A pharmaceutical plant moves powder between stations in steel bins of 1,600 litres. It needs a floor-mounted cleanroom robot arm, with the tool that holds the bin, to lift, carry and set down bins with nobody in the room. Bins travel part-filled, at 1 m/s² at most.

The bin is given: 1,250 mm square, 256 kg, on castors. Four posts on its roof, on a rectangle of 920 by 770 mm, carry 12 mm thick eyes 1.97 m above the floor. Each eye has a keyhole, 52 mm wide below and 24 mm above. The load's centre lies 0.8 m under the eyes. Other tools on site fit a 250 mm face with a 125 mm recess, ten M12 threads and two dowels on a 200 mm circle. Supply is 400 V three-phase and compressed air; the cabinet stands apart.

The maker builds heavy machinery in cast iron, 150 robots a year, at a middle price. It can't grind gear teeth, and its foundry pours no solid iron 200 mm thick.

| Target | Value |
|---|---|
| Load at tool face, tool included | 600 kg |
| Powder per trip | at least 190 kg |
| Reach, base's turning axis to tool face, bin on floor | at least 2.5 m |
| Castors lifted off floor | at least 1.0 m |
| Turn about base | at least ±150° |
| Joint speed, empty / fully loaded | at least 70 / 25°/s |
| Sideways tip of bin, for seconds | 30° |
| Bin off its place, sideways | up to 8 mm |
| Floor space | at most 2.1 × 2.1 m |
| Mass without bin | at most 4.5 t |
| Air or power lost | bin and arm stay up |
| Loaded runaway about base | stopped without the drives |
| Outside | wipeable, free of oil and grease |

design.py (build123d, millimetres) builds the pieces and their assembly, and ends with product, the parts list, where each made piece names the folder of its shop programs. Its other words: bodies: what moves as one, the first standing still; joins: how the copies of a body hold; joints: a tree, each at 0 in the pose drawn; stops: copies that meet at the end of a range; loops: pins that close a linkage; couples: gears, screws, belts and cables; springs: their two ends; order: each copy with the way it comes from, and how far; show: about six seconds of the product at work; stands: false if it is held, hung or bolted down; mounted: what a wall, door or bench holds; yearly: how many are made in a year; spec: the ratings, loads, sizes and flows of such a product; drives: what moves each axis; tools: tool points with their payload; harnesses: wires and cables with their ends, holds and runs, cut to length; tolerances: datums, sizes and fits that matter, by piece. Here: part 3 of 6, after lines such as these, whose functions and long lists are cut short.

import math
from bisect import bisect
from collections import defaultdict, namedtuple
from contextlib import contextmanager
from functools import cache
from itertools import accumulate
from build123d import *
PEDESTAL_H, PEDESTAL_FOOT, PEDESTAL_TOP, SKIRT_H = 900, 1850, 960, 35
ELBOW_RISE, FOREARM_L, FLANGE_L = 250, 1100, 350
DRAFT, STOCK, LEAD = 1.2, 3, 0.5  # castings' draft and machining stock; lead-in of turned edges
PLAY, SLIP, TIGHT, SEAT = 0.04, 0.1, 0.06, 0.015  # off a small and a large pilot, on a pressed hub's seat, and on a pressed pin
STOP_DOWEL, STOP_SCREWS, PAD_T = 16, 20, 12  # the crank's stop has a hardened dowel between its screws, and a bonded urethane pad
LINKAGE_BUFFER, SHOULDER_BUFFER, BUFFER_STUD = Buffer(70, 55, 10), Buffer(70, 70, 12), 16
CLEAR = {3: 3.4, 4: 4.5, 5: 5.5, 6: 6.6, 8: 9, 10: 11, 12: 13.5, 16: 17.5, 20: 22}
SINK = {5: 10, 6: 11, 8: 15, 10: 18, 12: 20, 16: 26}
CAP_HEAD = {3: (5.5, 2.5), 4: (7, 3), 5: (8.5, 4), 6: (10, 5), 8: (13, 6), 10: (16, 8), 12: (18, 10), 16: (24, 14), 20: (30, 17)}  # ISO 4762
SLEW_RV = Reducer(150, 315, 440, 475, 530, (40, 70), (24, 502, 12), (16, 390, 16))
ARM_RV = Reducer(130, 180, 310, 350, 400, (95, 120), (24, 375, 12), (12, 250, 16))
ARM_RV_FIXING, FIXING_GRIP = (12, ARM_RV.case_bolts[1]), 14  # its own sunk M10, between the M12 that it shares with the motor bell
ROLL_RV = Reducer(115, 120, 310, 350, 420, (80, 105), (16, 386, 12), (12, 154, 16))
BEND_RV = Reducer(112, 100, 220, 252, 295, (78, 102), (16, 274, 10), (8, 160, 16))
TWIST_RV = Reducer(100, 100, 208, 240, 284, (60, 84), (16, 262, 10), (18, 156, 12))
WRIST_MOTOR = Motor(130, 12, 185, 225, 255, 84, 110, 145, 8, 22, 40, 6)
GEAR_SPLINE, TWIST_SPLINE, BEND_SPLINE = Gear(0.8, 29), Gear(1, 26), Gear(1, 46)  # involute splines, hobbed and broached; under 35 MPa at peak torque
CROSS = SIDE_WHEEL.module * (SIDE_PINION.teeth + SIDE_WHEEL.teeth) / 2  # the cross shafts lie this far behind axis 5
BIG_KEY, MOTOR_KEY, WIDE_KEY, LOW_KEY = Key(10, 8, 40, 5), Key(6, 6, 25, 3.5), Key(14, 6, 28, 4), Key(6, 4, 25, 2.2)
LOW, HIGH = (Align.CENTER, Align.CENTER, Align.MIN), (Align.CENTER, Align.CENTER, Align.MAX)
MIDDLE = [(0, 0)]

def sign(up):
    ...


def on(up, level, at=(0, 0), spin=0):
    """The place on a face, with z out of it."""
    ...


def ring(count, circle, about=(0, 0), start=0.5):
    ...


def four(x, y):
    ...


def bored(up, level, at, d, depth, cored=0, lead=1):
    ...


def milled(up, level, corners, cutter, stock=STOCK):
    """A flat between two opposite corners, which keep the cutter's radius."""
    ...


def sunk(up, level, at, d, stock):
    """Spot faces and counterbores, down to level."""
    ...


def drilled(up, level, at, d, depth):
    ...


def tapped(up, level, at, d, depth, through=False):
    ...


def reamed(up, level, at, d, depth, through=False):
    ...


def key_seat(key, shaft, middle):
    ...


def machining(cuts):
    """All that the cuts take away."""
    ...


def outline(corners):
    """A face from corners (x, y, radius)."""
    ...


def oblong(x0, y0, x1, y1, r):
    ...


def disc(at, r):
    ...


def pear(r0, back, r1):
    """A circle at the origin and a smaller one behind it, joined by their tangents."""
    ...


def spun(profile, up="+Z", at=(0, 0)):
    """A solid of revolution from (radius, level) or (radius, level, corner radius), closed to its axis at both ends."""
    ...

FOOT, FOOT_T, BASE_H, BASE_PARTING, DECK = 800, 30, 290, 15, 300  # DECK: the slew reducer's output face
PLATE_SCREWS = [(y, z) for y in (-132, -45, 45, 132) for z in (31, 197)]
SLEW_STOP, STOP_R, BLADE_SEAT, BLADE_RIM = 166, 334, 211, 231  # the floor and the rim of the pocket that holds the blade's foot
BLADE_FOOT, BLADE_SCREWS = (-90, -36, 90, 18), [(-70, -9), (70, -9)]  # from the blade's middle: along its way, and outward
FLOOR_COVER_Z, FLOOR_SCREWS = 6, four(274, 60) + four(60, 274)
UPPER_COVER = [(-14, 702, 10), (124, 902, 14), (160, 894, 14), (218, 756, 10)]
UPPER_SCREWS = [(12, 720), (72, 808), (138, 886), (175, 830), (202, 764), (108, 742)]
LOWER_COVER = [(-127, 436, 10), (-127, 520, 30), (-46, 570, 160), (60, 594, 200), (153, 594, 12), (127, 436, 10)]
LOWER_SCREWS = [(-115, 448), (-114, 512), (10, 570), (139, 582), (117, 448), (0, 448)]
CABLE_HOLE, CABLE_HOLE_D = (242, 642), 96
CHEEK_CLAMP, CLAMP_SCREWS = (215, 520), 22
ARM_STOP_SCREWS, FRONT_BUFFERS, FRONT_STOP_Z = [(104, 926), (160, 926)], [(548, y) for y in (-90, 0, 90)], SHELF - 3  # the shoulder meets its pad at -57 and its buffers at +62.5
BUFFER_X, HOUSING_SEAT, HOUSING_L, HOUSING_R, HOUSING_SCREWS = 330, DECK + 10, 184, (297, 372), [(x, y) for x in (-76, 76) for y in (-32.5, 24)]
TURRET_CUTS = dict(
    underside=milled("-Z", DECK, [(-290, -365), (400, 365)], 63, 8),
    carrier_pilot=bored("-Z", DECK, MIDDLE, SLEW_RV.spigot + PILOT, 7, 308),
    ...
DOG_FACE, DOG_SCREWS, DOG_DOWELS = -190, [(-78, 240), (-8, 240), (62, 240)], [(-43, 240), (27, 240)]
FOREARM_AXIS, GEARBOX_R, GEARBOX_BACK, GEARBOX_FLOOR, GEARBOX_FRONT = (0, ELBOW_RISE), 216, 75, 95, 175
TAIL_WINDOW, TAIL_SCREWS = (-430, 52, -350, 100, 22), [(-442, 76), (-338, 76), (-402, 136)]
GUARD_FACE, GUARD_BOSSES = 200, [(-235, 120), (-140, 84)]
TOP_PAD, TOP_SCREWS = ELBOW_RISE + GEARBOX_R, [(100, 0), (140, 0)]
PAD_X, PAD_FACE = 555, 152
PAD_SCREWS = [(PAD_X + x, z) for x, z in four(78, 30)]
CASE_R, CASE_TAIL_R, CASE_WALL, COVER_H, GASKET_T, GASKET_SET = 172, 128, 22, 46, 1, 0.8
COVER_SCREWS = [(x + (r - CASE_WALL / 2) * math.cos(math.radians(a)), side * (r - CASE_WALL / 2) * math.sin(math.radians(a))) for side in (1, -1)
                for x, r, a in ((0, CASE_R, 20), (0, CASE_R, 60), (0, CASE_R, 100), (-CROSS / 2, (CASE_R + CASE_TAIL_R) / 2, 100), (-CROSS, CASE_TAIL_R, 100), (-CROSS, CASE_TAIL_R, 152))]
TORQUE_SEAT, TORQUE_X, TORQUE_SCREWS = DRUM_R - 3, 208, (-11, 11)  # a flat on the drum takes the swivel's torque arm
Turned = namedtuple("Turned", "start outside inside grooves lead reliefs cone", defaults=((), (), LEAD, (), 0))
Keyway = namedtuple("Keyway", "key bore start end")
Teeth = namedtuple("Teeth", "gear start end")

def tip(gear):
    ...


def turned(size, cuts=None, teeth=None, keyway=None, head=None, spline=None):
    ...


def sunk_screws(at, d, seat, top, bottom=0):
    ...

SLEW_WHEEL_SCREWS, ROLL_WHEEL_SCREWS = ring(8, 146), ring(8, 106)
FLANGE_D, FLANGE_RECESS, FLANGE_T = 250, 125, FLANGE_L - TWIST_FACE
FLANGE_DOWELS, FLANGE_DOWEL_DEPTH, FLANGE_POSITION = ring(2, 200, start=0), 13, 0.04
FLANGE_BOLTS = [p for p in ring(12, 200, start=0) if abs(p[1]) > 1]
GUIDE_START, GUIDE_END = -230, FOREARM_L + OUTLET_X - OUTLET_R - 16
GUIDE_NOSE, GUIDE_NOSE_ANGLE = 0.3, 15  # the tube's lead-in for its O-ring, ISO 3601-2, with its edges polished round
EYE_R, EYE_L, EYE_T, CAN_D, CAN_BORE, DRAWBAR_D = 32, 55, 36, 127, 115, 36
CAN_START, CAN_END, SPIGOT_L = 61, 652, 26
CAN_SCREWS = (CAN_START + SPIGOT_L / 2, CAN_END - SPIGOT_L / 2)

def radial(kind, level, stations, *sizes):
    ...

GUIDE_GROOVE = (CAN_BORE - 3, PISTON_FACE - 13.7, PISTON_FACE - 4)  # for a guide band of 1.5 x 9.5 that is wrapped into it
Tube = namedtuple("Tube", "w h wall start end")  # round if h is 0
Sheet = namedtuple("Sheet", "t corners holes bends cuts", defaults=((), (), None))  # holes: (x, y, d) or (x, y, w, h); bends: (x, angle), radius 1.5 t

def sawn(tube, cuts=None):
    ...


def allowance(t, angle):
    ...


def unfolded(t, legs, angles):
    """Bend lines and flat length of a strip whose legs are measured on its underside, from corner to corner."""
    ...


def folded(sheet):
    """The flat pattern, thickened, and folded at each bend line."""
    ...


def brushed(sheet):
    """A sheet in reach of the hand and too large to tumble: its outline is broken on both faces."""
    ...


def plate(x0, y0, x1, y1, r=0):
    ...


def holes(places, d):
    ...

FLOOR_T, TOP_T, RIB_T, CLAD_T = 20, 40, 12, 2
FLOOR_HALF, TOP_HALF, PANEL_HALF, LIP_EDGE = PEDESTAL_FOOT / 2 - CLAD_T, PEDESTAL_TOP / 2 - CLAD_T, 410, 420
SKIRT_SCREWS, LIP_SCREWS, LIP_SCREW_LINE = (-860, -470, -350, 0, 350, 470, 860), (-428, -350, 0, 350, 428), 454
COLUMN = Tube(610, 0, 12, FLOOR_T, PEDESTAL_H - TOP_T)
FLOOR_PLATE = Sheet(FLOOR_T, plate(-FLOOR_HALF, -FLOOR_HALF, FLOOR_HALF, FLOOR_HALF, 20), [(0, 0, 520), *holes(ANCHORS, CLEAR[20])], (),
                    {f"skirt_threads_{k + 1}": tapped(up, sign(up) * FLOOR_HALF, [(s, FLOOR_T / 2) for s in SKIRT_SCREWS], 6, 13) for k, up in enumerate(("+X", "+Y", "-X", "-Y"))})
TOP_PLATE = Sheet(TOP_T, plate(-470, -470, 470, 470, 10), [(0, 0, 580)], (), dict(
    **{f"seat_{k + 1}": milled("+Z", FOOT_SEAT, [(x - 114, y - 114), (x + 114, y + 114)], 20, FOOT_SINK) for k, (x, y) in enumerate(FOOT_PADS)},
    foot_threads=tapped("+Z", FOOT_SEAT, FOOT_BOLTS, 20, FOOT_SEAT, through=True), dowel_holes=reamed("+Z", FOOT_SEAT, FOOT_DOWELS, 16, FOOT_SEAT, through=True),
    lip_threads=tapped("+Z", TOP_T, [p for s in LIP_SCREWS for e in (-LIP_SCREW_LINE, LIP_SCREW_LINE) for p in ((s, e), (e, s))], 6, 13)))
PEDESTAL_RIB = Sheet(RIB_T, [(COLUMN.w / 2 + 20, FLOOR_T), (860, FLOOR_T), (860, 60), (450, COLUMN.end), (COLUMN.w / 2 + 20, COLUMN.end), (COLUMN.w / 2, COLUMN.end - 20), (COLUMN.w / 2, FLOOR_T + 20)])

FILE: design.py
CLAD_SLOPE = math.degrees(math.atan2(PEDESTAL_H - SKIRT_H, FLOOR_HALF - TOP_HALF))
CLAD_BENDS, CLAD_L = unfolded(CLAD_T, [TOP_HALF - LIP_EDGE, math.hypot(PEDESTAL_H - SKIRT_H, FLOOR_HALF - TOP_HALF), SKIRT_H - 1], [-CLAD_SLOPE, CLAD_SLOPE - 90])


def cladding(hand):
    """The middle panel of a side (0), or the wing on either hand of it: lip, slope and skirt."""
    mine = lambda stations: [s for s in stations if (s * hand > PANEL_HALF if hand else abs(s) < PANEL_HALF)]
    screws = holes([(LIP_SCREW_LINE - LIP_EDGE, s) for s in mine(LIP_SCREWS)] + [(CLAD_L + 1 - FLOOR_T / 2, s) for s in mine(SKIRT_SCREWS)], 7)
    hip = [(x + way * allowance(CLAD_T, angle) / 2, half - 2) for (x, angle), half in zip(CLAD_BENDS, (TOP_HALF, FLOOR_HALF + 1)) for way in (-1, 1)]
    wing = [(x, hand * y) for x, y in [(0, PANEL_HALF + 1), (CLAD_L, PANEL_HALF + 1), (CLAD_L, FLOOR_HALF - 1), *hip[::-1], (0, LIP_EDGE - 1)]]
    return Sheet(CLAD_T, wing[::hand] if hand else plate(0, -PANEL_HALF, CLAD_L, PANEL_HALF), screws, CLAD_BENDS)


# Covers, brackets and stops.
# Three heavy-duty housings of size 16B: cut-out 86 x 35, screws on 103 x 32.
SOCKETS, SOCKET_SCREWS, AIR_INLET, EARTH = dict(power=(-72, 128), wrist=(-14, 128), signal=(44, 128)), four(16, 51.5), (95, 150), (-107, 160)
TRAY_Z, TRAY_L, TRAY_SCREWS = 50, 258, [(-100, 72), (-14, 72), (100, 72)]
TRAY_BENDS, TRAY_FLAT = unfolded(3, [TRAY_L, 30], [90])
TRAY_CLAMP, BOARD_AT, BOARD, BATTERY_AT = 16, (190, 38), (72, 136), (196, -72)
BOARD_SCREWS, BATTERY_SCREWS = four(BOARD[0] / 2 - 5, BOARD[1] / 2 - 5) + [(BOARD[0] / 2 - 5, 0), (5 - BOARD[0] / 2, 0)], [(-38, 0), (38, 0)]
BASE_TRAY = Sheet(3, [(0, -45, 6), (90, -110, 10), (TRAY_FLAT, -110, 4), (TRAY_FLAT, 110, 4), (90, 110, 10), (0, 45, 6)],
                  holes([(TRAY_CLAMP, -CLAMP_SCREWS), (TRAY_CLAMP, CLAMP_SCREWS)], CLEAR[6]) + holes([(TRAY_FLAT - 30 + z - TRAY_Z, -y) for y, z in TRAY_SCREWS], CLEAR[5])
                  + holes([(at[0] + x, -at[1] + y) for at, screws in ((BOARD_AT, BOARD_SCREWS), (BATTERY_AT, BATTERY_SCREWS)) for x, y in screws], CLEAR[3]), TRAY_BENDS)
CONNECTOR_PLATE = Sheet(6, plate(-143, 20, 143, 208, 8), [*holes(PLATE_SCREWS, CLEAR[6]), *[(*p, 35, 86) for p in SOCKETS.values()], (*AIR_INLET, 12.5)], (), dict(
    socket_threads=tapped("+Z", 6, [(y + a, z + b) for y, z in SOCKETS.values() for a, b in SOCKET_SCREWS], 4, 6, through=True),
    tray_threads=tapped("+Z", 6, TRAY_SCREWS, 5, 6, through=True), earth_thread=tapped("+Z", 6, [EARTH], 6, 6, through=True)))
MAST_X, MAST_LEGS, MAST_T = -146, [60, 116, 84], 6  # carries the harness clamp over the cable tube
MAST_BENDS, MAST_FLAT = unfolded(MAST_T, MAST_LEGS, [60, 30])
HARNESS_MAST = Sheet(MAST_T, plate(0, -35, MAST_FLAT, 35, 5), holes([(x - MAST_X, y) for x, y in TURRET_CUTS["mast_threads"].at], CLEAR[8])
                     + holes([(MAST_FLAT - 18, -CLAMP_SCREWS), (MAST_FLAT - 18, CLAMP_SCREWS)], CLEAR[6]), MAST_BENDS)
# The floor cover shuts the base between its four pads, and the trunk's coil glides on it
FLOOR_COVER = Sheet(2, [(*tuple(Vector(286, y).rotate(Axis.Z, turn))[:2], 10) for turn in (0, 90, 180, 270) for y in (-88, 88)], holes(FLOOR_SCREWS, CLEAR[6]))
UPPER_COVER_SHEET, LOWER_COVER_SHEET = Sheet(2, UPPER_COVER[::-1], holes(UPPER_SCREWS, CLEAR[6])), Sheet(2, LOWER_COVER[::-1], holes(LOWER_SCREWS, CLEAR[6]))
FOREARM_COVER = Sheet(3, plate(PAD_X - 94, -45, PAD_X + 94, 45, 22), holes(PAD_SCREWS, CLEAR[6]))
FOREARM_GASKET = FOREARM_COVER._replace(t=GASKET_T, holes=[*FOREARM_COVER.holes, (PAD_X, 0, 132, 64)])
TAIL_COVER = Sheet(3, [(-450, 44, 28), (-330, 44, 28), (-330, 110, 30), (-384, 116, 8), (-390, 146, 8), (-414, 144, 8), (-418, 112, 4), (-450, 104, 22)], holes(TAIL_SCREWS, CLEAR[5]))
MOTOR_GUARD = Sheet(8, [(-300, 96, 20), (-120, 52, 24), (-70, 160, 20), (62, 160, 10), (62, 508, 10), (-150, 470, 330), (-330, 250, 60)], holes(GUARD_BOSSES, CLEAR[10]))
JUNCTION_BENDS, JUNCTION_FLAT = unfolded(3, [60, 124], [90])
JUNCTION_AT, BOX_SCREWS = (30, 62), [(-46, 0), (46, 0)]
JUNCTION_PLATE = Sheet(3, plate(0, -160, JUNCTION_FLAT, 190, 6), holes([(30, -x) for x, y in TOP_SCREWS], CLEAR[8])
                       + holes([(JUNCTION_FLAT - 124 + JUNCTION_AT[1], -JUNCTION_AT[0] + x) for x, y in BOX_SCREWS], CLEAR[5]), JUNCTION_BENDS)
BRACKET_SCREWS = [(-48, ELBOW_RISE - 22), (-48, ELBOW_RISE + 22)]  # on the twist motor's side
CABLE_BRACKET = Sheet(3, [(-72, 190, 6), (-24, 190, 6), (-24, 262, 6), (20, 262, 6), (20, 334, 6), (-72, 334, 6)], holes(BRACKET_SCREWS, CLEAR[5]))
DOG_SIDE, DOG_T, DOG_LUG = [(-91, 214, 3), (88, 214, 22), (88, 266, 22), (-125, 266, 3)], 20, 60  # the lug's sloping face lands flat on the arm stop's pad
DOG_SHOULDER = -56  # where the lug ends
DOG_CUTS = dict(step=milled("+Z", DOG_T, [(DOG_SHOULDER, 196), (106, 284)], 20, DOG_LUG - DOG_T), **sunk_screws(DOG_SCREWS[:1], 16, DOG_LUG - 16, DOG_LUG),
                plate_holes=drilled("+Z", DOG_T, DOG_SCREWS[1:], CLEAR[16], DOG_T), dowel_holes=reamed("+Z", DOG_T, DOG_DOWELS, STOP_DOWEL, DOG_T, through=True))
ARM_STOP_TOP = 948
ARM_STOP = Sheet(20, plate(85, 900, 182, ARM_STOP_TOP, 3), (), (), dict(threads=tapped("+Z", 20, ARM_STOP_SCREWS, 16, 20, through=True)))
STOP_BLOCK, STOP_WEDGE = (36, 66, 66), 6
STOP_BLOCK_CUTS = dict(**sunk_screws([(0, -STOP_SCREWS), (0, STOP_SCREWS)], 12, 50, STOP_BLOCK[2]), dowel_hole=reamed("-Z", 0, MIDDLE, STOP_DOWEL, 21))
STOP_PAD, ARM_PAD = Sheet(PAD_T, plate(-16, -21, 16, 21, 3)), Sheet(PAD_T, plate(-45, -10, 45, 10, 3))
# The slew buffer is an annealed seamless tube between two caps. From either end the blade runs into the housing's slot and drives the near cap before it,
# while the far cap bears on the slot's jambs. The housing is measured from the tube's middle and its joint face: x along the tube, y outward, z downward
CRUSH_TUBE, CRUSH_CAP, CRUSH_CAP_T, CRUSH_SEAT, CRUSH_PLAY = Tube(42.4, 0, 3.6, -45, 45), 54, 13, 2, 0.3
CRUSH_CAP_CUTS = dict(tube_seat=bored("+Z", CRUSH_CAP_T, MIDDLE, CRUSH_TUBE.w + CRUSH_PLAY, CRUSH_SEAT, lead=0.5))
CRUSH_HALF, POCKET_HALF = CRUSH_TUBE.end + CRUSH_CAP_T - CRUSH_SEAT, CRUSH_CAP / 2 + CRUSH_PLAY
HOUSING_H, SLOT_R, SLOT_ROOF, POCKET_FLOOR, STOP_CHAMFER = 60, (317, 352), 11, CRUSH_CAP + CRUSH_PLAY, 1
HOUSING_CUTS = dict(
    **sunk_screws(HOUSING_SCREWS, 8, HOUSING_H - 9, HOUSING_H),
    pocket=milled("-Z", POCKET_FLOOR, [(-CRUSH_HALF, -POCKET_HALF), (CRUSH_HALF, POCKET_HALF)], 20, POCKET_FLOOR),
    **{f"{side}_jambs": milled("-Z", POCKET_FLOOR, [(hand * (CRUSH_HALF + CRUSH_PLAY - 16), -POCKET_HALF - 5), (hand * (CRUSH_HALF + CRUSH_PLAY), POCKET_HALF + 5)], 16, POCKET_FLOOR)
       for side, hand in (("left", -1), ("right", 1))},
)
BLADE_W, BLADE_H, BLADE_FOOT_T, BLADE_ROOT = 30, DECK - 3 - BLADE_SEAT, 36, 2
BLADE_CUTS = sunk_screws(BLADE_SCREWS, 16, BLADE_FOOT_T - 16, BLADE_FOOT_T)
# The pan closes the slew reducer's underside, and carries the seal round the cable tube
PAN_D, PAN_T, PAN_LIP = SLEW_RV.body - 1, 12, 3
PAN_SCREWS, PAN_DOWELS = ring(16, 457), ring(2, 457, start=0)
SLEW_PAN = Sheet(PAN_T, disc((0, 0), PAN_D / 2), [(0, 0, 110)], (), dict(
    seal_seat=bored("+Z", PAN_T, MIDDLE, 120, 9, 110), screw_holes=drilled("+Z", PAN_T, PAN_SCREWS, CLEAR[6], PAN_T), dowel_holes=reamed("+Z", PAN_T, PAN_DOWELS, 6, 8),
    grease_ports=tapped("-Z", 0, [(-170, 90)], 10, PAN_T, through=True)))
PAN_GASKET = Sheet(GASKET_T, disc((0, 0), PAN_D / 2), [(0, 0, SLEW_RV.carrier + 1), *holes(PAN_SCREWS + PAN_DOWELS, CLEAR[6])])


def gasket_sheet():
    return Sheet(GASKET_T, pear(CASE_R, CROSS, CASE_TAIL_R) - pear(CASE_R - CASE_WALL, CROSS, CASE_TAIL_R - CASE_WALL), holes(COVER_SCREWS, CLEAR[6]))


# The fork: x across, y toward the wrist, z up from the flange's axis.
FORK_FLANGE_Y, PRONG_X, PRONG_END, PRONG_BACK, POST_Y, PIN_Z = 475, 460, 340, 292, 385, -283
PRONG_Z, RAIL_Z, BEAM_Y, BEAM_Z, FORK_PLATE_T = -273, -138, 320, -98, 15

PLUG_T = 13  # the four plugs are faced, bored and drilled once the fork is welded, so that its pins stand true to each other
BEAM = Tube(120, 200, 5, -PRONG_X - 50, PRONG_X + 50)
PIN_BLOCK = Tube(100, 150, 5, 0, 190)
RAIL = Tube(100, 100, 5, PLUG_T - PRONG_END, BEAM_Y - BEAM.w / 2)
NECK = Tube(160, 0, 8, BEAM_Y + BEAM.w / 2 + FORK_PLATE_T, FORK_FLANGE_Y - 22)
GUIDE_TUBE, BALANCER_CAN = Tube(14, 0, 0.5, GUIDE_START, GUIDE_END), Tube(CAN_D, 0, (CAN_D - CAN_BORE) / 2, CAN_START, CAN_END)  # the can's bore is honed
CAN_CUTS = radial(drilled, CAN_D / 2, CAN_SCREWS, CLEAR[10], 8)
TOOL_BOX_Y, VALVE_Y = -30, -236
LEAD_CLIPS, LOCK_CLIPS = [(0, 110), (0, 270)], [(-55, 270), (-55, -270)]
DRIVER_WAY = 20  # the flange's screws and a straight driver pass through back plate and beam
BEAM_CUTS = dict(clip_threads=tapped("-X", -BEAM.w / 2, LEAD_CLIPS + LOCK_CLIPS, 5, BEAM.wall, through=True),
                 **{name: drilled(up, sign(up) * BEAM.w / 2, [(z - BEAM_Z, x) for x, z in FLANGE_BOLTS if z < 0], DRIVER_WAY, BEAM.wall) for name, up in (("front_ways", "-X"), ("rear_ways", "+X"))})
BLOCK_CAP = Sheet(3, plate(-50, -75, 50, 75, 10))
RAIL_CUTS = dict(device_threads=tapped("-X", -RAIL.w / 2, [(0, y + x) for y in (TOOL_BOX_Y, VALVE_Y) for x, _ in BOX_SCREWS], 5, RAIL.wall, through=True),
                 clip_thread=tapped("-X", -RAIL.w / 2, [(32, VALVE_Y - 24), (32, VALVE_Y + 40)], 5, RAIL.wall, through=True))
RAIL_SCREWS, RAIL_DOWELS, LOCK_SCREWS = four(22, 27), [(-32, 0), (32, 0)], ring(4, 86)
# A post covers the upper sensor only once the bin stands and the fork has sunk, and the lower one whenever the pin is in its keyhole.
SENSOR, SENSOR_Z, SENSOR_SCREWS = (52, 20, 19), dict(stands=PIN_Z + 54, present=PIN_Z - 70), [(-18, 0), (18, 0)]
FRONT_PLATE = Sheet(FORK_PLATE_T, plate(-65, -364, 65, -78, 5), holes([(x, RAIL_Z + z) for x, z in RAIL_SCREWS], CLEAR[12]), (), dict(
    pin_bore=reamed("+Z", FORK_PLATE_T, [(0, PIN_Z)], 25, FORK_PLATE_T, through=True), dowel_holes=reamed("+Z", FORK_PLATE_T, [(x, RAIL_Z + z) for x, z in RAIL_DOWELS], 8, FORK_PLATE_T, through=True)))
SENSOR_PLATE = FRONT_PLATE._replace(cuts=dict(**FRONT_PLATE.cuts, sensor_threads=tapped("+Z", FORK_PLATE_T, [(x, z) for x, _ in SENSOR_SCREWS for z in SENSOR_Z.values()], 4, 9)))
PLUG_FACE = milled("+Z", PLUG_T, [(-70, -150), (70, 150)], 63, FORK_PLATE_T - PLUG_T)
RAIL_PLUG = Sheet(FORK_PLATE_T, plate(-50, -50, 50, 50, 10), (), (), dict(
    face=PLUG_FACE, threads=tapped("+Z", PLUG_T, RAIL_SCREWS, 12, PLUG_T, through=True), dowel_holes=reamed("+Z", PLUG_T, RAIL_DOWELS, 8, PLUG_T, through=True)))
PRONG_PLUG = Sheet(FORK_PLATE_T, plate(-50, PRONG_Z - PIN_Z - 75, 50, PRONG_Z - PIN_Z + 75, 10), [(0, 0, 64)], (), dict(
    face=PLUG_FACE, lock_bore=bored("+Z", PLUG_T, MIDDLE, 72, PLUG_T + 0.5, 64, LEAD), threads=tapped("+Z", PLUG_T, LOCK_SCREWS, 6, PLUG_T, through=True)))
ROOT_PLATE = Sheet(10, [(210, -330, 10), (310, -330, 10), (395, -215, 10), (395, 14, 10), (210, 14, 10)])
# A swivel round the fork's neck takes the tool's lines and air across axis 6. Its rotor is centred on the adapter and screwed to the back plate;
# its stator is kept from turning by a strap from the bend housing, which yields to its run-out. Its levels count from the flange's face
SWIVEL_D, SWIVEL_CORE, SWIVEL_BACK, SWIVEL_FRONT, SWIVEL_RIM, SWIVEL_SCREWS = 350, 286, 2, FORK_FLANGE_Y - NECK.start, 10, ring(4, 268)
STATOR_PAD, STATOR_PAD_Z, STATOR_SOCKETS, STATOR_SOCKET_Z, ROTOR_SOCKETS = 178, 16, [(-198, 12), (-198, -12)], 36, [(-12, 146), (12, 146)]  # M12, and air
TORQUE_T, TORQUE_TAIL, TORQUE_RISE, TORQUE_SPAN = 4, 12, STATOR_PAD - TORQUE_SEAT, FLANGE_L + STATOR_PAD_Z - TORQUE_X  # TORQUE_TAIL: beyond its screws
TORQUE_BENDS, TORQUE_FLAT = unfolded(TORQUE_T, [TORQUE_TAIL + 26, TORQUE_RISE, TORQUE_SPAN - 26 + TORQUE_TAIL], [90, -90])
TORQUE_ARM = Sheet(TORQUE_T, plate(0, -22, TORQUE_FLAT, 22, 5), [hole for y in TORQUE_SCREWS for hole in ((TORQUE_TAIL, y, CLEAR[6]), (TORQUE_FLAT - TORQUE_TAIL, y, 10, CLEAR[6]))], TORQUE_BENDS,
                   dict(clip_thread=tapped("+Z", TORQUE_RISE + TORQUE_T, [(64, -13)], 5, TORQUE_T, through=True)))
BACK_PLATE = Sheet(FORK_PLATE_T, [(-190, -180, 12), (190, -180, 12), (110, 122, 30), (-110, 122, 30)], [(0, 0, 60), *holes(FLANGE_BOLTS, DRIVER_WAY)], (),
                   dict(swivel_threads=tapped("-Z", 0, SWIVEL_SCREWS, 6, FORK_PLATE_T, through=True)))
# The top gussets hook over the beam's front corner and are welded all round, so that its upright wall takes their pull
BEAM_FRONT, BEAM_BACK, BEAM_TOP, GUSSET_TOE, GUSSET_TOP = BEAM_Y - BEAM.w / 2, BEAM_Y + BEAM.w / 2, BEAM_Z + BEAM.h / 2, -45, 95
TOP_GUSSET = Sheet(10, [(BEAM_FRONT, GUSSET_TOE), (BEAM_FRONT, BEAM_TOP, 2 * BEAM.wall), (BEAM_BACK, BEAM_TOP), (BEAM_BACK, GUSSET_TOP), (BEAM_BACK - 15, GUSSET_TOP),
                        (BEAM_FRONT - 22, BEAM_TOP + 18, 20), (BEAM_FRONT - 5, GUSSET_TOE)])
KNEE_GUSSET = Sheet(10, [(0, 0), (-260, 0), (-260, -12), (-14, -135), (0, -135)])
# The adapter's pilot centres the fork; both dowels are relieved toward the pilot, and only clock it
FORK_ADAPTER = dict(size=Turned(-6, [(FLANGE_RECESS - PLAY, 0), (FLANGE_D - 2 * SLIP, 22)], [(90, 22)]),
                    cuts=dict(bolt_holes=drilled("+Z", 22, FLANGE_BOLTS, CLEAR[12], 22), dowel_holes=reamed("+Z", 22, FLANGE_DOWELS, 12, 22, through=True)))
# Each of the bin's four posts hangs by the narrow top of a keyhole in a pin's neck, between a head and a collar that both are wider than the slot.
# So no pin can be drawn from a hanging bin. Once it stands, the fork sinks by BIN_LIFT, and the lock pins' heads pass the rear keyholes;
# the collars pass no hole, so only then can the fork back out of the front ones
# With the locks in, the fork has 13 to spare at each pair of posts and 10 round each head. The posts' bevelled tops and the heads' cones roll a bin into place from 18 off;
# the front necks centre it, and the longer rear ones take up its welding errors
PIN_NECK, PIN_HEAD, PIN_COLLAR, PIN_CONE, POST_SLOT, POST_HOLE, POST_EYE, BIN_LIFT = 20, 32, 58, 9, 24, 52, 12, 32
POST_DROP, BIN_PLAY = (POST_SLOT - PIN_NECK) / 2, BIN_LIFT + (POST_HOLE - PIN_NECK) / 2
CARRYING_PIN = Turned(-FORK_PLATE_T, [(25 - PLAY, 0), (PIN_COLLAR, 22), (PIN_HEAD, 50)], grooves=[(PIN_NECK, 22, 38)], lead=1.5, cone=PIN_CONE)
LOCK_STROKE, LOCK_BACK, LOCK_BUSHES, CYLINDER_L, CYLINDER_GRIP, CYLINDER_SCREWS = 80, -160, (-90, -54), 130, 110, four(19, 19)
LOCK_HOUSING = dict(size=Turned(LOCK_BACK, [(72 - SLIP, 0), (98, 14)], [(36, LOCK_BUSHES[0] - 10), (32, LOCK_BUSHES[0]), (36, -18), (PIN_COLLAR + 2, 14)]),
                    cuts=dict(screw_holes=drilled("+Z", 14, LOCK_SCREWS, CLEAR[6], 14), cylinder_threads=tapped("-Z", LOCK_BACK, CYLINDER_SCREWS, 5, 12)))
LOCK_PIN = dict(size=Turned(-76, [(30 - 2 * PLAY, 64), (PIN_COLLAR, 70), (PIN_HEAD, 102)], grooves=[(PIN_NECK, 70, 90)], lead=1.5, cone=PIN_CONE), cuts=dict(rod_thread=tapped("-Z", -76, MIDDLE, 10, 19)))


def make_floor_plate():
    return folded(FLOOR_PLATE)


def make_column():
    return sawn(COLUMN)


def make_pedestal_rib():
    return folded(PEDESTAL_RIB)


def make_top_plate():
    return folded(TOP_PLATE)


def make_middle_panel():
    return brushed(cladding(0))


def make_left_wing():
    return brushed(cladding(-1))


def make_right_wing():
    return mirror(make_left_wing(), Plane.XZ)


def make_connector_plate():
    return folded(CONNECTOR_PLATE)


def make_base_tray():
    return folded(BASE_TRAY)


def make_harness_mast():
    return folded(HARNESS_MAST)


def make_floor_cover():
    return folded(FLOOR_COVER)


def make_upper_cover():
    return folded(UPPER_COVER_SHEET)


def make_lower_cover():
    return folded(LOWER_COVER_SHEET)


def make_forearm_cover():
    return folded(FOREARM_COVER)


def make_forearm_gasket():
    return folded(FOREARM_GASKET)


def make_tail_cover():
    return folded(TAIL_COVER)


def make_motor_guard():
    return brushed(MOTOR_GUARD)


def make_junction_plate():
    return brushed(JUNCTION_PLATE)


def make_cable_bracket():
    return folded(CABLE_BRACKET)


def make_slew_pan():
    return folded(SLEW_PAN)


def make_pan_gasket():
    return folded(PAN_GASKET)


def make_stop_pad():
    return folded(STOP_PAD)


def make_arm_pad():
    return folded(ARM_PAD)


def make_arm_dog():
    with BuildPart() as dog:
        extrude(outline(DOG_SIDE), DOG_LUG, dir=(0, 0, 1))
        add(machining(DOG_CUTS), mode=Mode.SUBTRACT)
    return dog.part


def make_arm_stop():
    return folded(ARM_STOP)


def make_wrist_gasket():
    return folded(gasket_sheet())


def stop_outline():
    return outline([(x, y + math.copysign(1, y) * x * math.tan(math.radians(STOP_WEDGE)), 2) for x, y in four(STOP_BLOCK[0] / 2, STOP_BLOCK[1] / 2)])


def make_fixed_stop():
    with BuildPart() as block:
        extrude(stop_outline(), STOP_BLOCK[2], dir=(0, 0, 1))
        add(machining(STOP_BLOCK_CUTS), mode=Mode.SUBTRACT)
    return block.part


def slew_band(radii, length):
    """The part of a ring about axis 1 that lies under the buffer."""
    inner, outer = (disc((0, -BUFFER_X), r) for r in radii)
    return ((outer - inner) & Face.make_rect(length, 2 * BUFFER_X)).face()


def housing_outline():
    band = slew_band(HOUSING_R, HOUSING_L - 2 * SLIP)
    return band.fillet_2d(3, band.vertices())


def housing_slot():
    return slew_band(SLOT_R, HOUSING_L + 40)


def make_buffer_housing():
    with BuildPart() as housing:
        extrude(housing_outline(), HOUSING_H, dir=(0, 0, 1))
        chamfer(housing.faces().sort_by(Axis.Z)[0].edges(), STOP_CHAMFER)
        extrude(Pos(0, 0, SLOT_ROOF) * housing_slot(), HOUSING_H, dir=(0, 0, 1), mode=Mode.SUBTRACT)
        add(machining(HOUSING_CUTS), mode=Mode.SUBTRACT)
    return housing.part


def make_slew_buffer():
    return sawn(CRUSH_TUBE)


def crush_cap_outline():
    return oblong(-CRUSH_CAP / 2, -CRUSH_CAP / 2, CRUSH_CAP / 2, CRUSH_CAP / 2, 3)


def make_buffer_cap():
    with BuildPart() as cap:
        extrude(crush_cap_outline(), CRUSH_CAP_T, dir=(0, 0, 1))
        chamfer(cap.faces().sort_by(Axis.Z)[0].edges(), STOP_CHAMFER)
        add(machining(CRUSH_CAP_CUTS), mode=Mode.SUBTRACT)
    return cap.part


def blade_foot():
    x0, y0, x1, y1 = BLADE_FOOT
    return oblong(x0 + SLIP, y0 + SLIP, x1 - SLIP, y1 - SLIP, 12)


def blade_outline():
    """Its flanks land flat on the buffer's caps."""
    turn = math.radians(180 - SLEW_STOP)
    return outline([(x * ((STOP_R + y) * math.tan(turn) - CRUSH_HALF / math.cos(turn)), y, 3) for x, y in four(1, BLADE_W / 2)])


def make_stop_blade():
    with BuildPart() as blade:
        extrude(blade_foot(), BLADE_FOOT_T, dir=(0, 0, 1))
        chamfer(blade.faces().sort_by(Axis.Z)[0].edges(), STOP_CHAMFER)
        extrude(blade_outline(), BLADE_H, dir=(0, 0, 1))
        fillet(blade.faces().filter_by(Plane.XY).sort_by(Axis.Z)[-2].inner_wires()[0].edges(), BLADE_ROOT)
        add(machining(BLADE_CUTS), mode=Mode.SUBTRACT)
    return blade.part


def guide_nose():
    """The lead-in at the guide tube's front end, as points (radius, z)."""
    r = GUIDE_TUBE.w / 2
    return [(r, GUIDE_END - GUIDE_NOSE / math.tan(math.radians(GUIDE_NOSE_ANGLE))), (r - GUIDE_NOSE, GUIDE_END)]


def make_guide_tube():
    with BuildPart() as tube:
        add(sawn(GUIDE_TUBE))
        with BuildSketch(Plane.XZ):
            Polygon(*guide_nose(), (GUIDE_TUBE.w / 2, GUIDE_END), align=None)
        revolve(axis=Axis.Z, mode=Mode.SUBTRACT)
    return tube.part


def make_balancer_can():
    return sawn(BALANCER_CAN, CAN_CUTS)


def make_fork_beam():
    return sawn(BEAM, BEAM_CUTS)


def make_pin_block():
    return sawn(PIN_BLOCK)


def make_block_cap():
    return folded(BLOCK_CAP)


def make_near_rail():
    return sawn(RAIL)


def make_far_rail():
    return sawn(RAIL, RAIL_CUTS)


def make_fork_neck():
    return sawn(NECK)


def make_front_plate():
    return folded(FRONT_PLATE)


def make_sensor_plate():
    return folded(SENSOR_PLATE)


def make_rail_plug():
    return folded(RAIL_PLUG)


def make_prong_plug():
    return folded(PRONG_PLUG)


def make_root_plate():
    return brushed(ROOT_PLATE)


def make_back_plate():
    return brushed(BACK_PLATE)


def make_torque_arm():
    return folded(TORQUE_ARM)


def make_top_gusset():
    return folded(TOP_GUSSET)


def make_knee_gusset():
    return folded(KNEE_GUSSET)


def make_fork_adapter():
    return turned(**FORK_ADAPTER)


def make_carrying_pin():
    return turned(CARRYING_PIN)


def make_lock_housing():
    return turned(**LOCK_HOUSING)


def make_lock_pin():
    return turned(**LOCK_PIN)


# ---------------------------------------------------------------- standard parts
def sleeve(bore, d, length, start=0):
    with BuildPart() as piece:
        with BuildSketch(Plane.XY.offset(start)):
            Circle(d / 2)
            if bore:
                Circle(bore / 2, mode=Mode.SUBTRACT)
        extrude(amount=length)
    return piece.part


def cap_screw(d, length):
    head, key = CAP_HEAD[d]
    with BuildPart() as screw:
        with BuildSketch(Plane.XZ):
            Polygon((0, -length), (d / 2 - 0.5, -length), (d / 2, 0.5 - length), (d / 2, 0), (head / 2, 0), (head / 2, 0.9 * d), (head / 2 - 0.1 * d, d), (0, d), align=None)
        revolve(axis=Axis.Z)
        with BuildSketch(Plane.XY.offset(d)):
            RegularPolygon(key / 2, 6, major_radius=False)
        extrude(amount=-0.55 * d, mode=Mode.SUBTRACT)
    return screw.part


def button_screw(d, length):
    with BuildPart() as screw:
        with BuildSketch(Plane.XZ):
            Polygon((0, -length), (d / 2, -length), (d / 2, 0), (0.875 * d, 0), (0.85 * d, 0.15 * d), (0.65 * d, 0.4 * d), (0.42 * d, 0.55 * d), (0, 0.55 * d), align=None)
        revolve(axis=Axis.Z)
        with BuildSketch(Plane.XY.offset(0.55 * d)):
            RegularPolygon(0.31 * d, 6, major_radius=False)
        extrude(amount=-0.35 * d, mode=Mode.SUBTRACT)
    return screw.part


def dowel(d, length):
    with BuildPart() as pin:
        Cylinder(d / 2, length, align=LOW)
        chamfer(pin.edges().filter_by(GeomType.CIRCLE), d / 10)
    return pin.part


def diamond_dowel(d, length, shank, across, play=0):
    """Above its press-fit shank it is relieved along x, to this width."""
    with BuildPart() as pin:
        add(dowel(d - play, length))
        add(dowel(d + 2 * SEAT, shank))
        with Locations((0, 0, shank)), GridLocations(across + d, 0, 2, 1):
            Box(d, 2 * d, length - shank, align=LOW, mode=Mode.SUBTRACT)
    return pin.part


def set_screw(d, length):
    with BuildPart() as screw:
        Cylinder(d / 2, length, align=HIGH)
        chamfer(screw.edges().sort_by(Axis.Z)[0], d / 10)
        with BuildSketch():
            RegularPolygon(d / 4, 6, major_radius=False)
        extrude(amount=-0.4 * d, mode=Mode.SUBTRACT)
    return screw.part


def bump_stop(size):
    return spun([(size.stud / 2, -BUFFER_STUD), (size.stud / 2, 0), (size.d / 2, 0), (size.d / 2, size.h, 20 if size is LINKAGE_BUFFER else 4)])


def make_hole_plug():
    with BuildPart() as plug:
        add(spun([(DRIVER_WAY / 2 + 0.2, -7), (DRIVER_WAY / 2 + 0.2, 0), (DRIVER_WAY / 2 + 2, 0), (DRIVER_WAY / 2 + 2, 2, 1.5)]))
        Cylinder(DRIVER_WAY / 2 - 2, 7, align=HIGH, mode=Mode.SUBTRACT)
    return plug.part


def bearing_ring(bore, outside, width, outer):
    """The inner ring carries the row of balls, drawn as a ridge."""
    split, ball, seat = (bore + 0.41 * (outside - bore) + PLAY * outer) / 2, 0.07 * (outside - bore), (outside if outer else bore) / 2
    race = [(split, 0), (split, 0.2 * width), (split + ball, 0.4 * width), (split + ball, 0.6 * width), (split, 0.8 * width), (split, width)]
    with BuildPart() as piece:
        with BuildSketch(Plane.XZ):
            Polygon(*race, (seat, width), (seat, 0), align=None)
        revolve(axis=Axis.Z)
    return piece.part


def taper_ring(pivot, outer):
    """The cup's back lies on z = 0, the cone's at the full width."""
    r0, r1, t = pivot.pin / 2, pivot.bearing / 2, pivot.width
    race = r0 + 0.66 * (r1 - r0)
    cup = [(race, 0), (r1, 0), (r1, 0.8 * t), (race + 0.2 * t, 0.8 * t)]
    cone = [(r0, 0.08 * t), (race + 0.02 * t - 0.02, 0.08 * t), (race + 0.2 * t - 0.02, 0.8 * t), (race - 4, t), (r0, t)]
    with BuildPart() as piece:
        with BuildSketch(Plane.XZ):
            Polygon(*(cup if outer else cone), align=None)
        revolve(axis=Axis.Z)
    return piece.part


def shaft_seal(shaft, outside, width):
    r0, r1 = shaft / 2, outside / 2
    with BuildPart() as seal:
        with BuildSketch(Plane.XZ):
            Polygon((r0, 1), (r0 + 2.5, 1), (r0 + 3, width - 2), (r1 - 2, width - 2), (r1 - 2, 0), (r1, 0), (r1, width), (r0 + 1, width), (r0, 3), align=None)
        revolve(axis=Axis.Z)
    return seal.part


def o_ring(bore, cord):
    with BuildPart() as seal:
        Torus((bore + cord) / 2, cord / 2)
    return seal.part


def parallel_key(key):
    with BuildPart() as piece:
        with BuildSketch():
            SlotOverall(key.length, key.w, rotation=90)
        extrude(amount=key.h)
    return piece.part


def circlip(size):
    with BuildPart() as clip:
        add(sleeve(*sorted((size.groove, size.free)), size.t))
        Box(40, 6, 6, align=(Align.MIN, Align.CENTER, Align.CENTER), mode=Mode.SUBTRACT)
    return clip.part


def make_piston_guide_ring():
    with BuildPart() as guide:
        add(sleeve(GUIDE_GROOVE[0], CAN_BORE - 2 * PLAY, 9.5))
        Box(CAN_BORE, 4, 20, align=(Align.MIN, Align.CENTER, Align.CENTER), mode=Mode.SUBTRACT)
    return guide.part


def make_eye_bolt():
    with BuildPart() as bolt:
        add(spun([(10, -29), (10, 0), (20, 0), (20, 7), (5, 14)]))
        with Locations(Location((0, 0, 37), (90, 0, 0))):
            Torus(28, 8)
    return bolt.part


def make_grease_plug():
    with BuildPart() as plug:
        add(spun([(5, -8), (5, 0), (7, 0), (7, 3)]))
        with BuildSketch(Plane.XY.offset(3)):
            RegularPolygon(2.5, 6, major_radius=False)
        extrude(amount=-5, mode=Mode.SUBTRACT)
    return plug.part


def make_standoff():
    with BuildPart() as post:
        with BuildSketch():
            RegularPolygon(2.75, 6, major_radius=False)
            Circle(1.5, mode=Mode.SUBTRACT)
        extrude(amount=12)
    return post.part


CLAMP_THREADS = tapped("-Z", 0, [(-CLAMP_SCREWS, 0), (CLAMP_SCREWS, 0)], 6, 18)
BATTERY_THREADS, BOX_THREADS = tapped("-Z", 0, BATTERY_SCREWS, 3, 6), tapped("-Z", 0, BOX_SCREWS, 5, 14)
TRUNK, ARM_BUNDLE, BRANCH, TOOL_LEAD, LOCK_LEAD, SENSOR_LEAD, CLIP_ARM = 39.8, 24.8, 18.6, 10, 7.4, 2.9, 13  # the bundles' diameters; from a clip's screw to its eye
CONDUIT_BORE, CONDUIT = 23, 30.7


def clamp_rise(bundle):
    return bundle / 2 + 9


def harness_clamp(bundle):
    with BuildPart() as clamp:
        Box(2 * CLAMP_SCREWS + 16, 26, 2 * clamp_rise(bundle), align=LOW)
        fillet(clamp.edges().filter_by(Axis.Y).group_by(Axis.Z)[-1], 8)
        with Locations(Location((0, 0, clamp_rise(bundle)), (90, 0, 0))):
            Cylinder(bundle / 2, 26, mode=Mode.SUBTRACT)
        with GridLocations(2 * CLAMP_SCREWS, 0, 2, 1):
            Cylinder(3, 18, align=LOW, mode=Mode.SUBTRACT)
    return clamp.part


def p_clip(bundle):
    with BuildPart() as clip:
        with Locations((-CLIP_ARM, 0, 0)):
            Box(CLIP_ARM + 6, 12, 2, align=(Align.MIN, Align.CENTER, Align.MIN))
            with Locations(Location((0, 0, bundle / 2 + 2.2), (90, 0, 0))):
                Cylinder(bundle / 2 + 2, 12)
                Cylinder(bundle / 2, 12, mode=Mode.SUBTRACT)
        Cylinder(CLEAR[5] / 2, 6, mode=Mode.SUBTRACT)
    return clip.part


def tube_grommet(bore):
    with BuildPart() as grommet:
        add([sleeve(TOOL_LEAD, bore, 8, -8), sleeve(TOOL_LEAD, bore + 4, 6)])
    return grommet.part


def make_cheek_grommet():
    with BuildPart() as grommet:
        add([sleeve(CONDUIT, CABLE_HOLE_D + 2, 8, -8), sleeve(CONDUIT, CABLE_HOLE_D + 8, 3)])
    return grommet.part


# ---------------------------------------------------------------- servo motors; the shaft points up z from the flange's face
def sockets(motor):
    """The mouths of the power and encoder sockets: across the large motors, and rearward on the wrist's."""
    side = motor.square / 2
    if motor is not WRIST_MOTOR:
        return on("+Y", side + 14, (0, -motor.stack + 22)), on("+Y", motor.cap / 2 + 14, (0, -motor.encoder + 20))
    return on("-Z", -motor.stack, (-20, side + 18)), on("-Z", -motor.encoder - 12, (0, 18))


def stator_cuts(motor):
    """The wrist motors have two tapped holes in one side."""
    return dict(side_threads=tapped("-X", -motor.square / 2, [(z - ELBOW_RISE, x - GEARBOX_BACK) for x, z in BRACKET_SCREWS], 5, 10)) if motor is WRIST_MOTOR else {}


def motor_stator(motor):
    notch = motor.circle / 2 * math.sqrt(0.5) - CAP_HEAD[motor.bolt][0] / 2 - 2
    with BuildPart() as stator:
        with BuildSketch() as end:
            Rectangle(motor.square, motor.square)
            chamfer(end.vertices(), 10)
        extrude(amount=-motor.stack)
        with BuildSketch(Plane.XY.offset(-motor.flange)):
            with Locations(*four(notch + 30, notch + 30)):
                RectangleRounded(60, 60, 11)
        extrude(amount=-motor.stack, mode=Mode.SUBTRACT)
        Cylinder((motor.pilot - PLAY) / 2, 4, align=LOW)
        with Locations(sockets(motor)[0]):
            Cylinder(13 if motor is WRIST_MOTOR else 20, 30, align=HIGH)
            with Locations((0, 10 * (motor is WRIST_MOTOR), -10)):
                Box(30, 30, 24, align=HIGH)
        with Locations(*ring(4, motor.circle)):
            Cylinder(CLEAR[motor.bolt] / 2, motor.flange, align=HIGH, mode=Mode.SUBTRACT)
        add([sleeve(0, motor.shaft + 5 + PLAY, motor.stack + 4, -motor.stack), sleeve(0, motor.square / 2 + 1, motor.stack - 48, 24 - motor.stack), *machining(stator_cuts(motor))], mode=Mode.SUBTRACT)
    return stator.part


def motor_key(motor):
    key = MOTOR_KEY if motor is WRIST_MOTOR else BIG_KEY
    return key, motor.shaft, motor.shaft_l - (6 if motor is WRIST_MOTOR else 3) - key.length / 2


def rotor_cuts(motor):
    return dict(key_seat=key_seat(*motor_key(motor)), end_thread=tapped("+Z", motor.shaft_l, MIDDLE, motor.end_screw, 22))


def motor_rotor(motor):
    steps = [(10, 10 - motor.brake), (motor.square / 2, 16 - motor.brake), (motor.shaft + 5, 24.1 - motor.stack), (motor.square / 2, -24.1), (motor.shaft + 5, 4), (motor.shaft, motor.shaft_l)]
    return turned(Turned(15 - motor.encoder, steps), rotor_cuts(motor))


def motor_brake(motor):
    with BuildPart() as brake:
        with BuildSketch(Plane.XY.offset(-motor.stack)) as end:
            Rectangle(motor.square - 8, motor.square - 8)
            chamfer(end.vertices(), motor.square * 0.27)
        extrude(amount=motor.stack - motor.brake)
        with Locations(*[on("-Z", -motor.brake, at) for at in ring(4, motor.cap + 20)]):
            add(cap_screw(5, 10))
        add([sleeve(0, motor.shaft + 7, motor.brake, -motor.brake), sleeve(0, motor.square / 2 + 2, 6.6, 9.7 - motor.brake)], mode=Mode.SUBTRACT)
    return brake.part


def motor_encoder(motor):
    with BuildPart() as encoder:
        add(spun([(motor.cap / 2, -motor.encoder, 8), (motor.cap / 2, -motor.brake)]))
        with Locations(sockets(motor)[1]):
            Cylinder(8, 18, align=HIGH)
        with BuildSketch(Plane((0, -motor.cap / 6, -motor.encoder))):  # the lid over the encoder's terminals
            RectangleRounded(36, 20, 3)
        extrude(amount=-2)
        add(sleeve(0, 11, 40, 14 - motor.encoder), mode=Mode.SUBTRACT)
    return encoder.part

# ---------------------------------------------------------------- cycloidal reducers; discs, pins and main bearings stay undrawn
INPUTS = {
    SLEW_RV: dict(size=Turned(-150, [(130, -130), (150, -110), (130, -20), (170, 6), (120 - PLAY, 14)], [(106, 14)]), cuts=dict(wheel=tapped("+Z", 6, SLEW_WHEEL_SCREWS, 8, 18))),
    ARM_RV: dict(size=Turned(-150, [(55, -60), (68, -40)], [(35 + PLAY, -100), (0, -40)]), cuts={}, keyway=Keyway(BIG_KEY, 35, -150, -101)),
    ROLL_RV: dict(size=Turned(-123, [(84 - PLAY, -117), (130, -95), (90, -40), (104, -20), (90, 0)], [(72, 0)]), cuts=dict(wheel=tapped("-Z", -117, ROLL_WHEEL_SCREWS, 6, 13))),
    BEND_RV: dict(size=Turned(-139.5, [(tip(GEAR_SPLINE), -115), (40, -50), (54, -30)]), cuts=dict(end=tapped("-Z", -139.5, MIDDLE, 8, 18)), teeth=Teeth(GEAR_SPLINE, -139.5, -115)),
    TWIST_RV: dict(size=Turned(-241, [(tip(TWIST_SPLINE), -203), (34, -50), (50, -30)]), cuts={}, teeth=Teeth(TWIST_SPLINE, -241, -203)),  # its spline floats in the last mitre, with 3 to spare
}
THROUGH_BOLTED = {ARM_RV: 112, BEND_RV: 95}  # grip of the bolts that pass through the carrier


def carrier_cuts(rv):
    at, d = ring(*rv.out_bolts[:2]), rv.out_bolts[2]
    if rv in THROUGH_BOLTED:
        return dict(holes=drilled("+Z", 0, at, CLEAR[d], rv.length), seats=sunk("-Z", -THROUGH_BOLTED[rv], at, SINK[d], 20))
    return dict(threads=tapped("+Z", 0, at, d, 2 * d))


def case_cuts(rv):
    """The slew reducer's case stands proud of its carrier behind, and takes the pan."""
    if rv is ARM_RV:
        at, seat = ring(*ARM_RV_FIXING, start=0), -rv.flange[0] - FIXING_GRIP
        return dict(fixing_seats=sunk("-Z", seat, at, SINK[10], rv.flange[1] + seat), fixing_holes=drilled("-Z", seat, at, CLEAR[10], FIXING_GRIP))
    rear = -rv.length - PAN_LIP
    return dict(pan_threads=tapped("-Z", rear, PAN_SCREWS, 6, 14), pan_dowels=reamed("-Z", rear, PAN_DOWELS, 6, 12)) if rv is SLEW_RV else {}


def reducer_case(rv):
    r, middle, groove, lip = rv.carrier / 2 + 0.05, -rv.length / 2, o_ring_level(rv), PAN_LIP * (rv is SLEW_RV)
    with BuildPart() as case:
        add(sleeve(2 * r, rv.body - PLAY, rv.length + lip - 5, -rv.length - lip))
        add(sleeve(2 * r, rv.rim, rv.flange[1] - rv.flange[0], -rv.flange[1]))
        add(sleeve(2 * r - 12, rv.body - 8, 20, middle - 10))
        add(sleeve(rv.body - 3.2, rv.body + 2, 2.8, groove - 1.4), mode=Mode.SUBTRACT)
        add(machining(dict(holes=drilled("+Z", -rv.flange[0], ring(*rv.case_bolts[:2]), CLEAR[rv.case_bolts[2]], rv.flange[1] - rv.flange[0]), **case_cuts(rv))), mode=Mode.SUBTRACT)
    return case.part


def o_ring_level(rv):
    """On the pilot that closes the grease in."""
    return 6 - rv.flange[0] if rv is BEND_RV else -6 - rv.flange[1]


def reducer_carrier(rv):
    size = INPUTS[rv]["size"]
    with BuildPart() as carrier:
        add(spun([(rv.carrier / 2, -rv.length), (rv.carrier / 2, 0), ((rv.spigot - PLAY) / 2, 0), ((rv.spigot - PLAY) / 2, 5)]))
        add(sleeve(rv.carrier - 12, rv.body, 20.1, -rv.length / 2 - 10.05), mode=Mode.SUBTRACT)
        for start, (d, end) in zip([size.start, *(z for d, z in size.outside)], size.outside):
            add(sleeve(0, d + 0.1, end - start + 0.2, start - 0.1), mode=Mode.SUBTRACT)
        if rv in (SLEW_RV, ROLL_RV):
            Cylinder(size.inside[0][0] / 2, 20, mode=Mode.SUBTRACT)
        add(machining(carrier_cuts(rv)), mode=Mode.SUBTRACT)
    return carrier.part


def reducer_input(rv):
    return turned(**INPUTS[rv])


# ---------------------------------------------------------------- electric and air parts
def make_encoder_board():
    with BuildPart() as board:
        with BuildSketch():
            Rectangle(*BOARD)
            with Locations(*BOARD_SCREWS):
                Circle(1.6, mode=Mode.SUBTRACT)
        extrude(amount=1.6)
    return board.part


def make_battery_pack():
    with BuildPart() as pack:
        Box(88, 20, 6, align=LOW)
        Box(62, 56, 22, align=LOW)
        with Locations(*BATTERY_SCREWS):
            Cylinder(1.5, 6, align=LOW, mode=Mode.SUBTRACT)
    return pack.part


def base_socket():
    with BuildPart() as socket:
        with BuildSketch():
            RectangleRounded(43, 113, 4)
            with Locations(*SOCKET_SCREWS):
                Circle(CLEAR[4] / 2, mode=Mode.SUBTRACT)
        extrude(amount=4)
        with BuildSketch():
            RectangleRounded(43, 93, 5)
            RectangleRounded(36, 86, 3, mode=Mode.SUBTRACT)
        extrude(amount=28)
        with Locations((0, 0, -16)):
            Box(34, 77, 34, align=LOW)
    return socket.part


def make_air_inlet():
    with BuildPart() as union:
        add(sleeve(4, 12, 32, -20))
        with BuildSketch():
            RegularPolygon(8.5, 6, major_radius=False)
            Circle(2, mode=Mode.SUBTRACT)
        extrude(amount=5)
    return union.part


def make_inlet_nut():
    with BuildPart() as nut:
        with BuildSketch():
            RegularPolygon(8.5, 6, major_radius=False)
            Circle(6, mode=Mode.SUBTRACT)
        extrude(amount=4)
    return nut.part


def device(w, h, deep, hole):
    """A closed box on two screws."""
    with BuildPart() as box:
        Box(w, h, deep, align=LOW)
        fillet(box.edges().filter_by(Axis.Z), 5)
        chamfer(box.faces().sort_by(Axis.Z)[-1].edges(), 2)
        with Locations(*BOX_SCREWS):
            Cylinder(hole / 2, deep, align=LOW, mode=Mode.SUBTRACT)
    return box.part


def make_arm_junction_box():
    return device(110, 70, 45, 5)


def make_fork_junction_box():
    return device(110, 80, 34, CLEAR[5])


STATOR_THREADS = tapped("-X", -STATOR_PAD, [(y, STATOR_PAD_Z) for y in TORQUE_SCREWS], 6, 14)


def make_swivel_stator():
    front = SWIVEL_FRONT - SWIVEL_RIM - SLIP
    with BuildPart() as stator:
        add(turned(Turned(SWIVEL_BACK, [(SWIVEL_D, front)], [(SWIVEL_CORE + SLIP, front)], lead=1)))
        for reach, start in ((STATOR_PAD, SWIVEL_BACK + 1), (12 - STATOR_SOCKETS[0][0], STATOR_SOCKET_Z)):
            extrude(Pos(0, 0, start) * oblong(-reach, -26, 10 - SWIVEL_D / 2, 26, 3), front - 1 - start, dir=(0, 0, 1))
        add(machining({"pad": STATOR_THREADS}), mode=Mode.SUBTRACT)
    return stator.part


def make_swivel_rotor():
    size = Turned(SWIVEL_BACK, [(SWIVEL_CORE, SWIVEL_FRONT - SWIVEL_RIM), (SWIVEL_D - 30, SWIVEL_FRONT)], [(FLANGE_D, SWIVEL_FRONT)], lead=1)
    return turned(size, dict(screw_holes=drilled("+Z", SWIVEL_FRONT, SWIVEL_SCREWS, CLEAR[6], SWIVEL_FRONT - SWIVEL_BACK)))


def make_lock_valve():
    with BuildPart() as valve:
        add(device(112, 44, 34, CLEAR[5]))
        with Locations((14, 40, 17)):
            Box(22, 40, 28)
    return valve.part


def make_bin_sensor():
    w, h, deep = SENSOR
    with BuildPart() as sensor:
        Box(w, h, deep, align=LOW)
        fillet(sensor.edges().filter_by(Axis.Z), 3)
        with Locations(*[(x, y, deep) for x, y in SENSOR_SCREWS]):
            CounterBoreHole(CLEAR[4] / 2, 4, 10)
    return sensor.part


def make_lock_cylinder():
    with BuildPart() as body:
        with BuildSketch():
            Rectangle(54, 54)
            Circle(35, mode=Mode.INTERSECT)
            with Locations(*CYLINDER_SCREWS):
                Circle(CLEAR[5] / 2, mode=Mode.SUBTRACT)
        extrude(amount=-CYLINDER_L)
        add(machining(dict(screw_seats=sunk("-Z", -CYLINDER_GRIP, CYLINDER_SCREWS, SINK[5], CYLINDER_L - CYLINDER_GRIP))), mode=Mode.SUBTRACT)
        add([sleeve(0, 40.1, LOCK_STROKE + 12, -32 - LOCK_STROKE), sleeve(0, 12.1, 30, -30)], mode=Mode.SUBTRACT)
    return body.part


def make_lock_rod():
    with BuildPart() as rod:
        add(spun([(20, -32), (20, -20), (6, -20), (6, LOCK_STROKE + 4), (5, LOCK_STROKE + 4), (5, LOCK_STROKE + 20)]))
    return rod.part


# ---------------------------------------------------------------- the bin that the robot carries; z = 0 is its roof
BIN_ROOF, BIN_W, BIN_BODY, BIN_CONE, BIN_OUTLET, LEG, PIPE_AT = -620, 1250, 780, 600, 390, 578, (-765, -300)
BIN_FEET, VENT_CAP, BIN_STUB = -BIN_BODY - BIN_CONE - 12, (260, -110), (-520, -622)


def bin_post():
    """On its foot pad; the side toward -y faces the fork, and is bevelled at the top."""
    pin, face = PIN_Z - BIN_ROOF, -POST_EYE / 2
    with BuildPart() as post:
        with BuildSketch(Plane.YZ):
            Polygon((face, -2), (face + 20, -2), (face + 20, pin - 90), (-face, pin - 70), (-face, pin + 36), (face + 10, pin + 36), (face, pin + 26), align=None)
        extrude(amount=26, both=True)
        with BuildSketch(Plane((0, face + 10, -2))):
            RectangleRounded(100, 70, 10)
        extrude(amount=14)
        with BuildSketch(Plane.XZ):
            with Locations((0, pin - BIN_LIFT)):
                Circle(POST_HOLE / 2 + 8)
        extrude(amount=-face, both=True)
        with BuildSketch(Plane.XZ):
            with Locations((0, pin - (POST_DROP + BIN_LIFT) / 2)):
                SlotCenterToCenter(BIN_LIFT - POST_DROP, POST_SLOT, rotation=90)
            with Locations((0, pin - BIN_LIFT)):
                Circle(POST_HOLE / 2)
        extrude(amount=POST_EYE, both=True, mode=Mode.SUBTRACT)
    return post.part
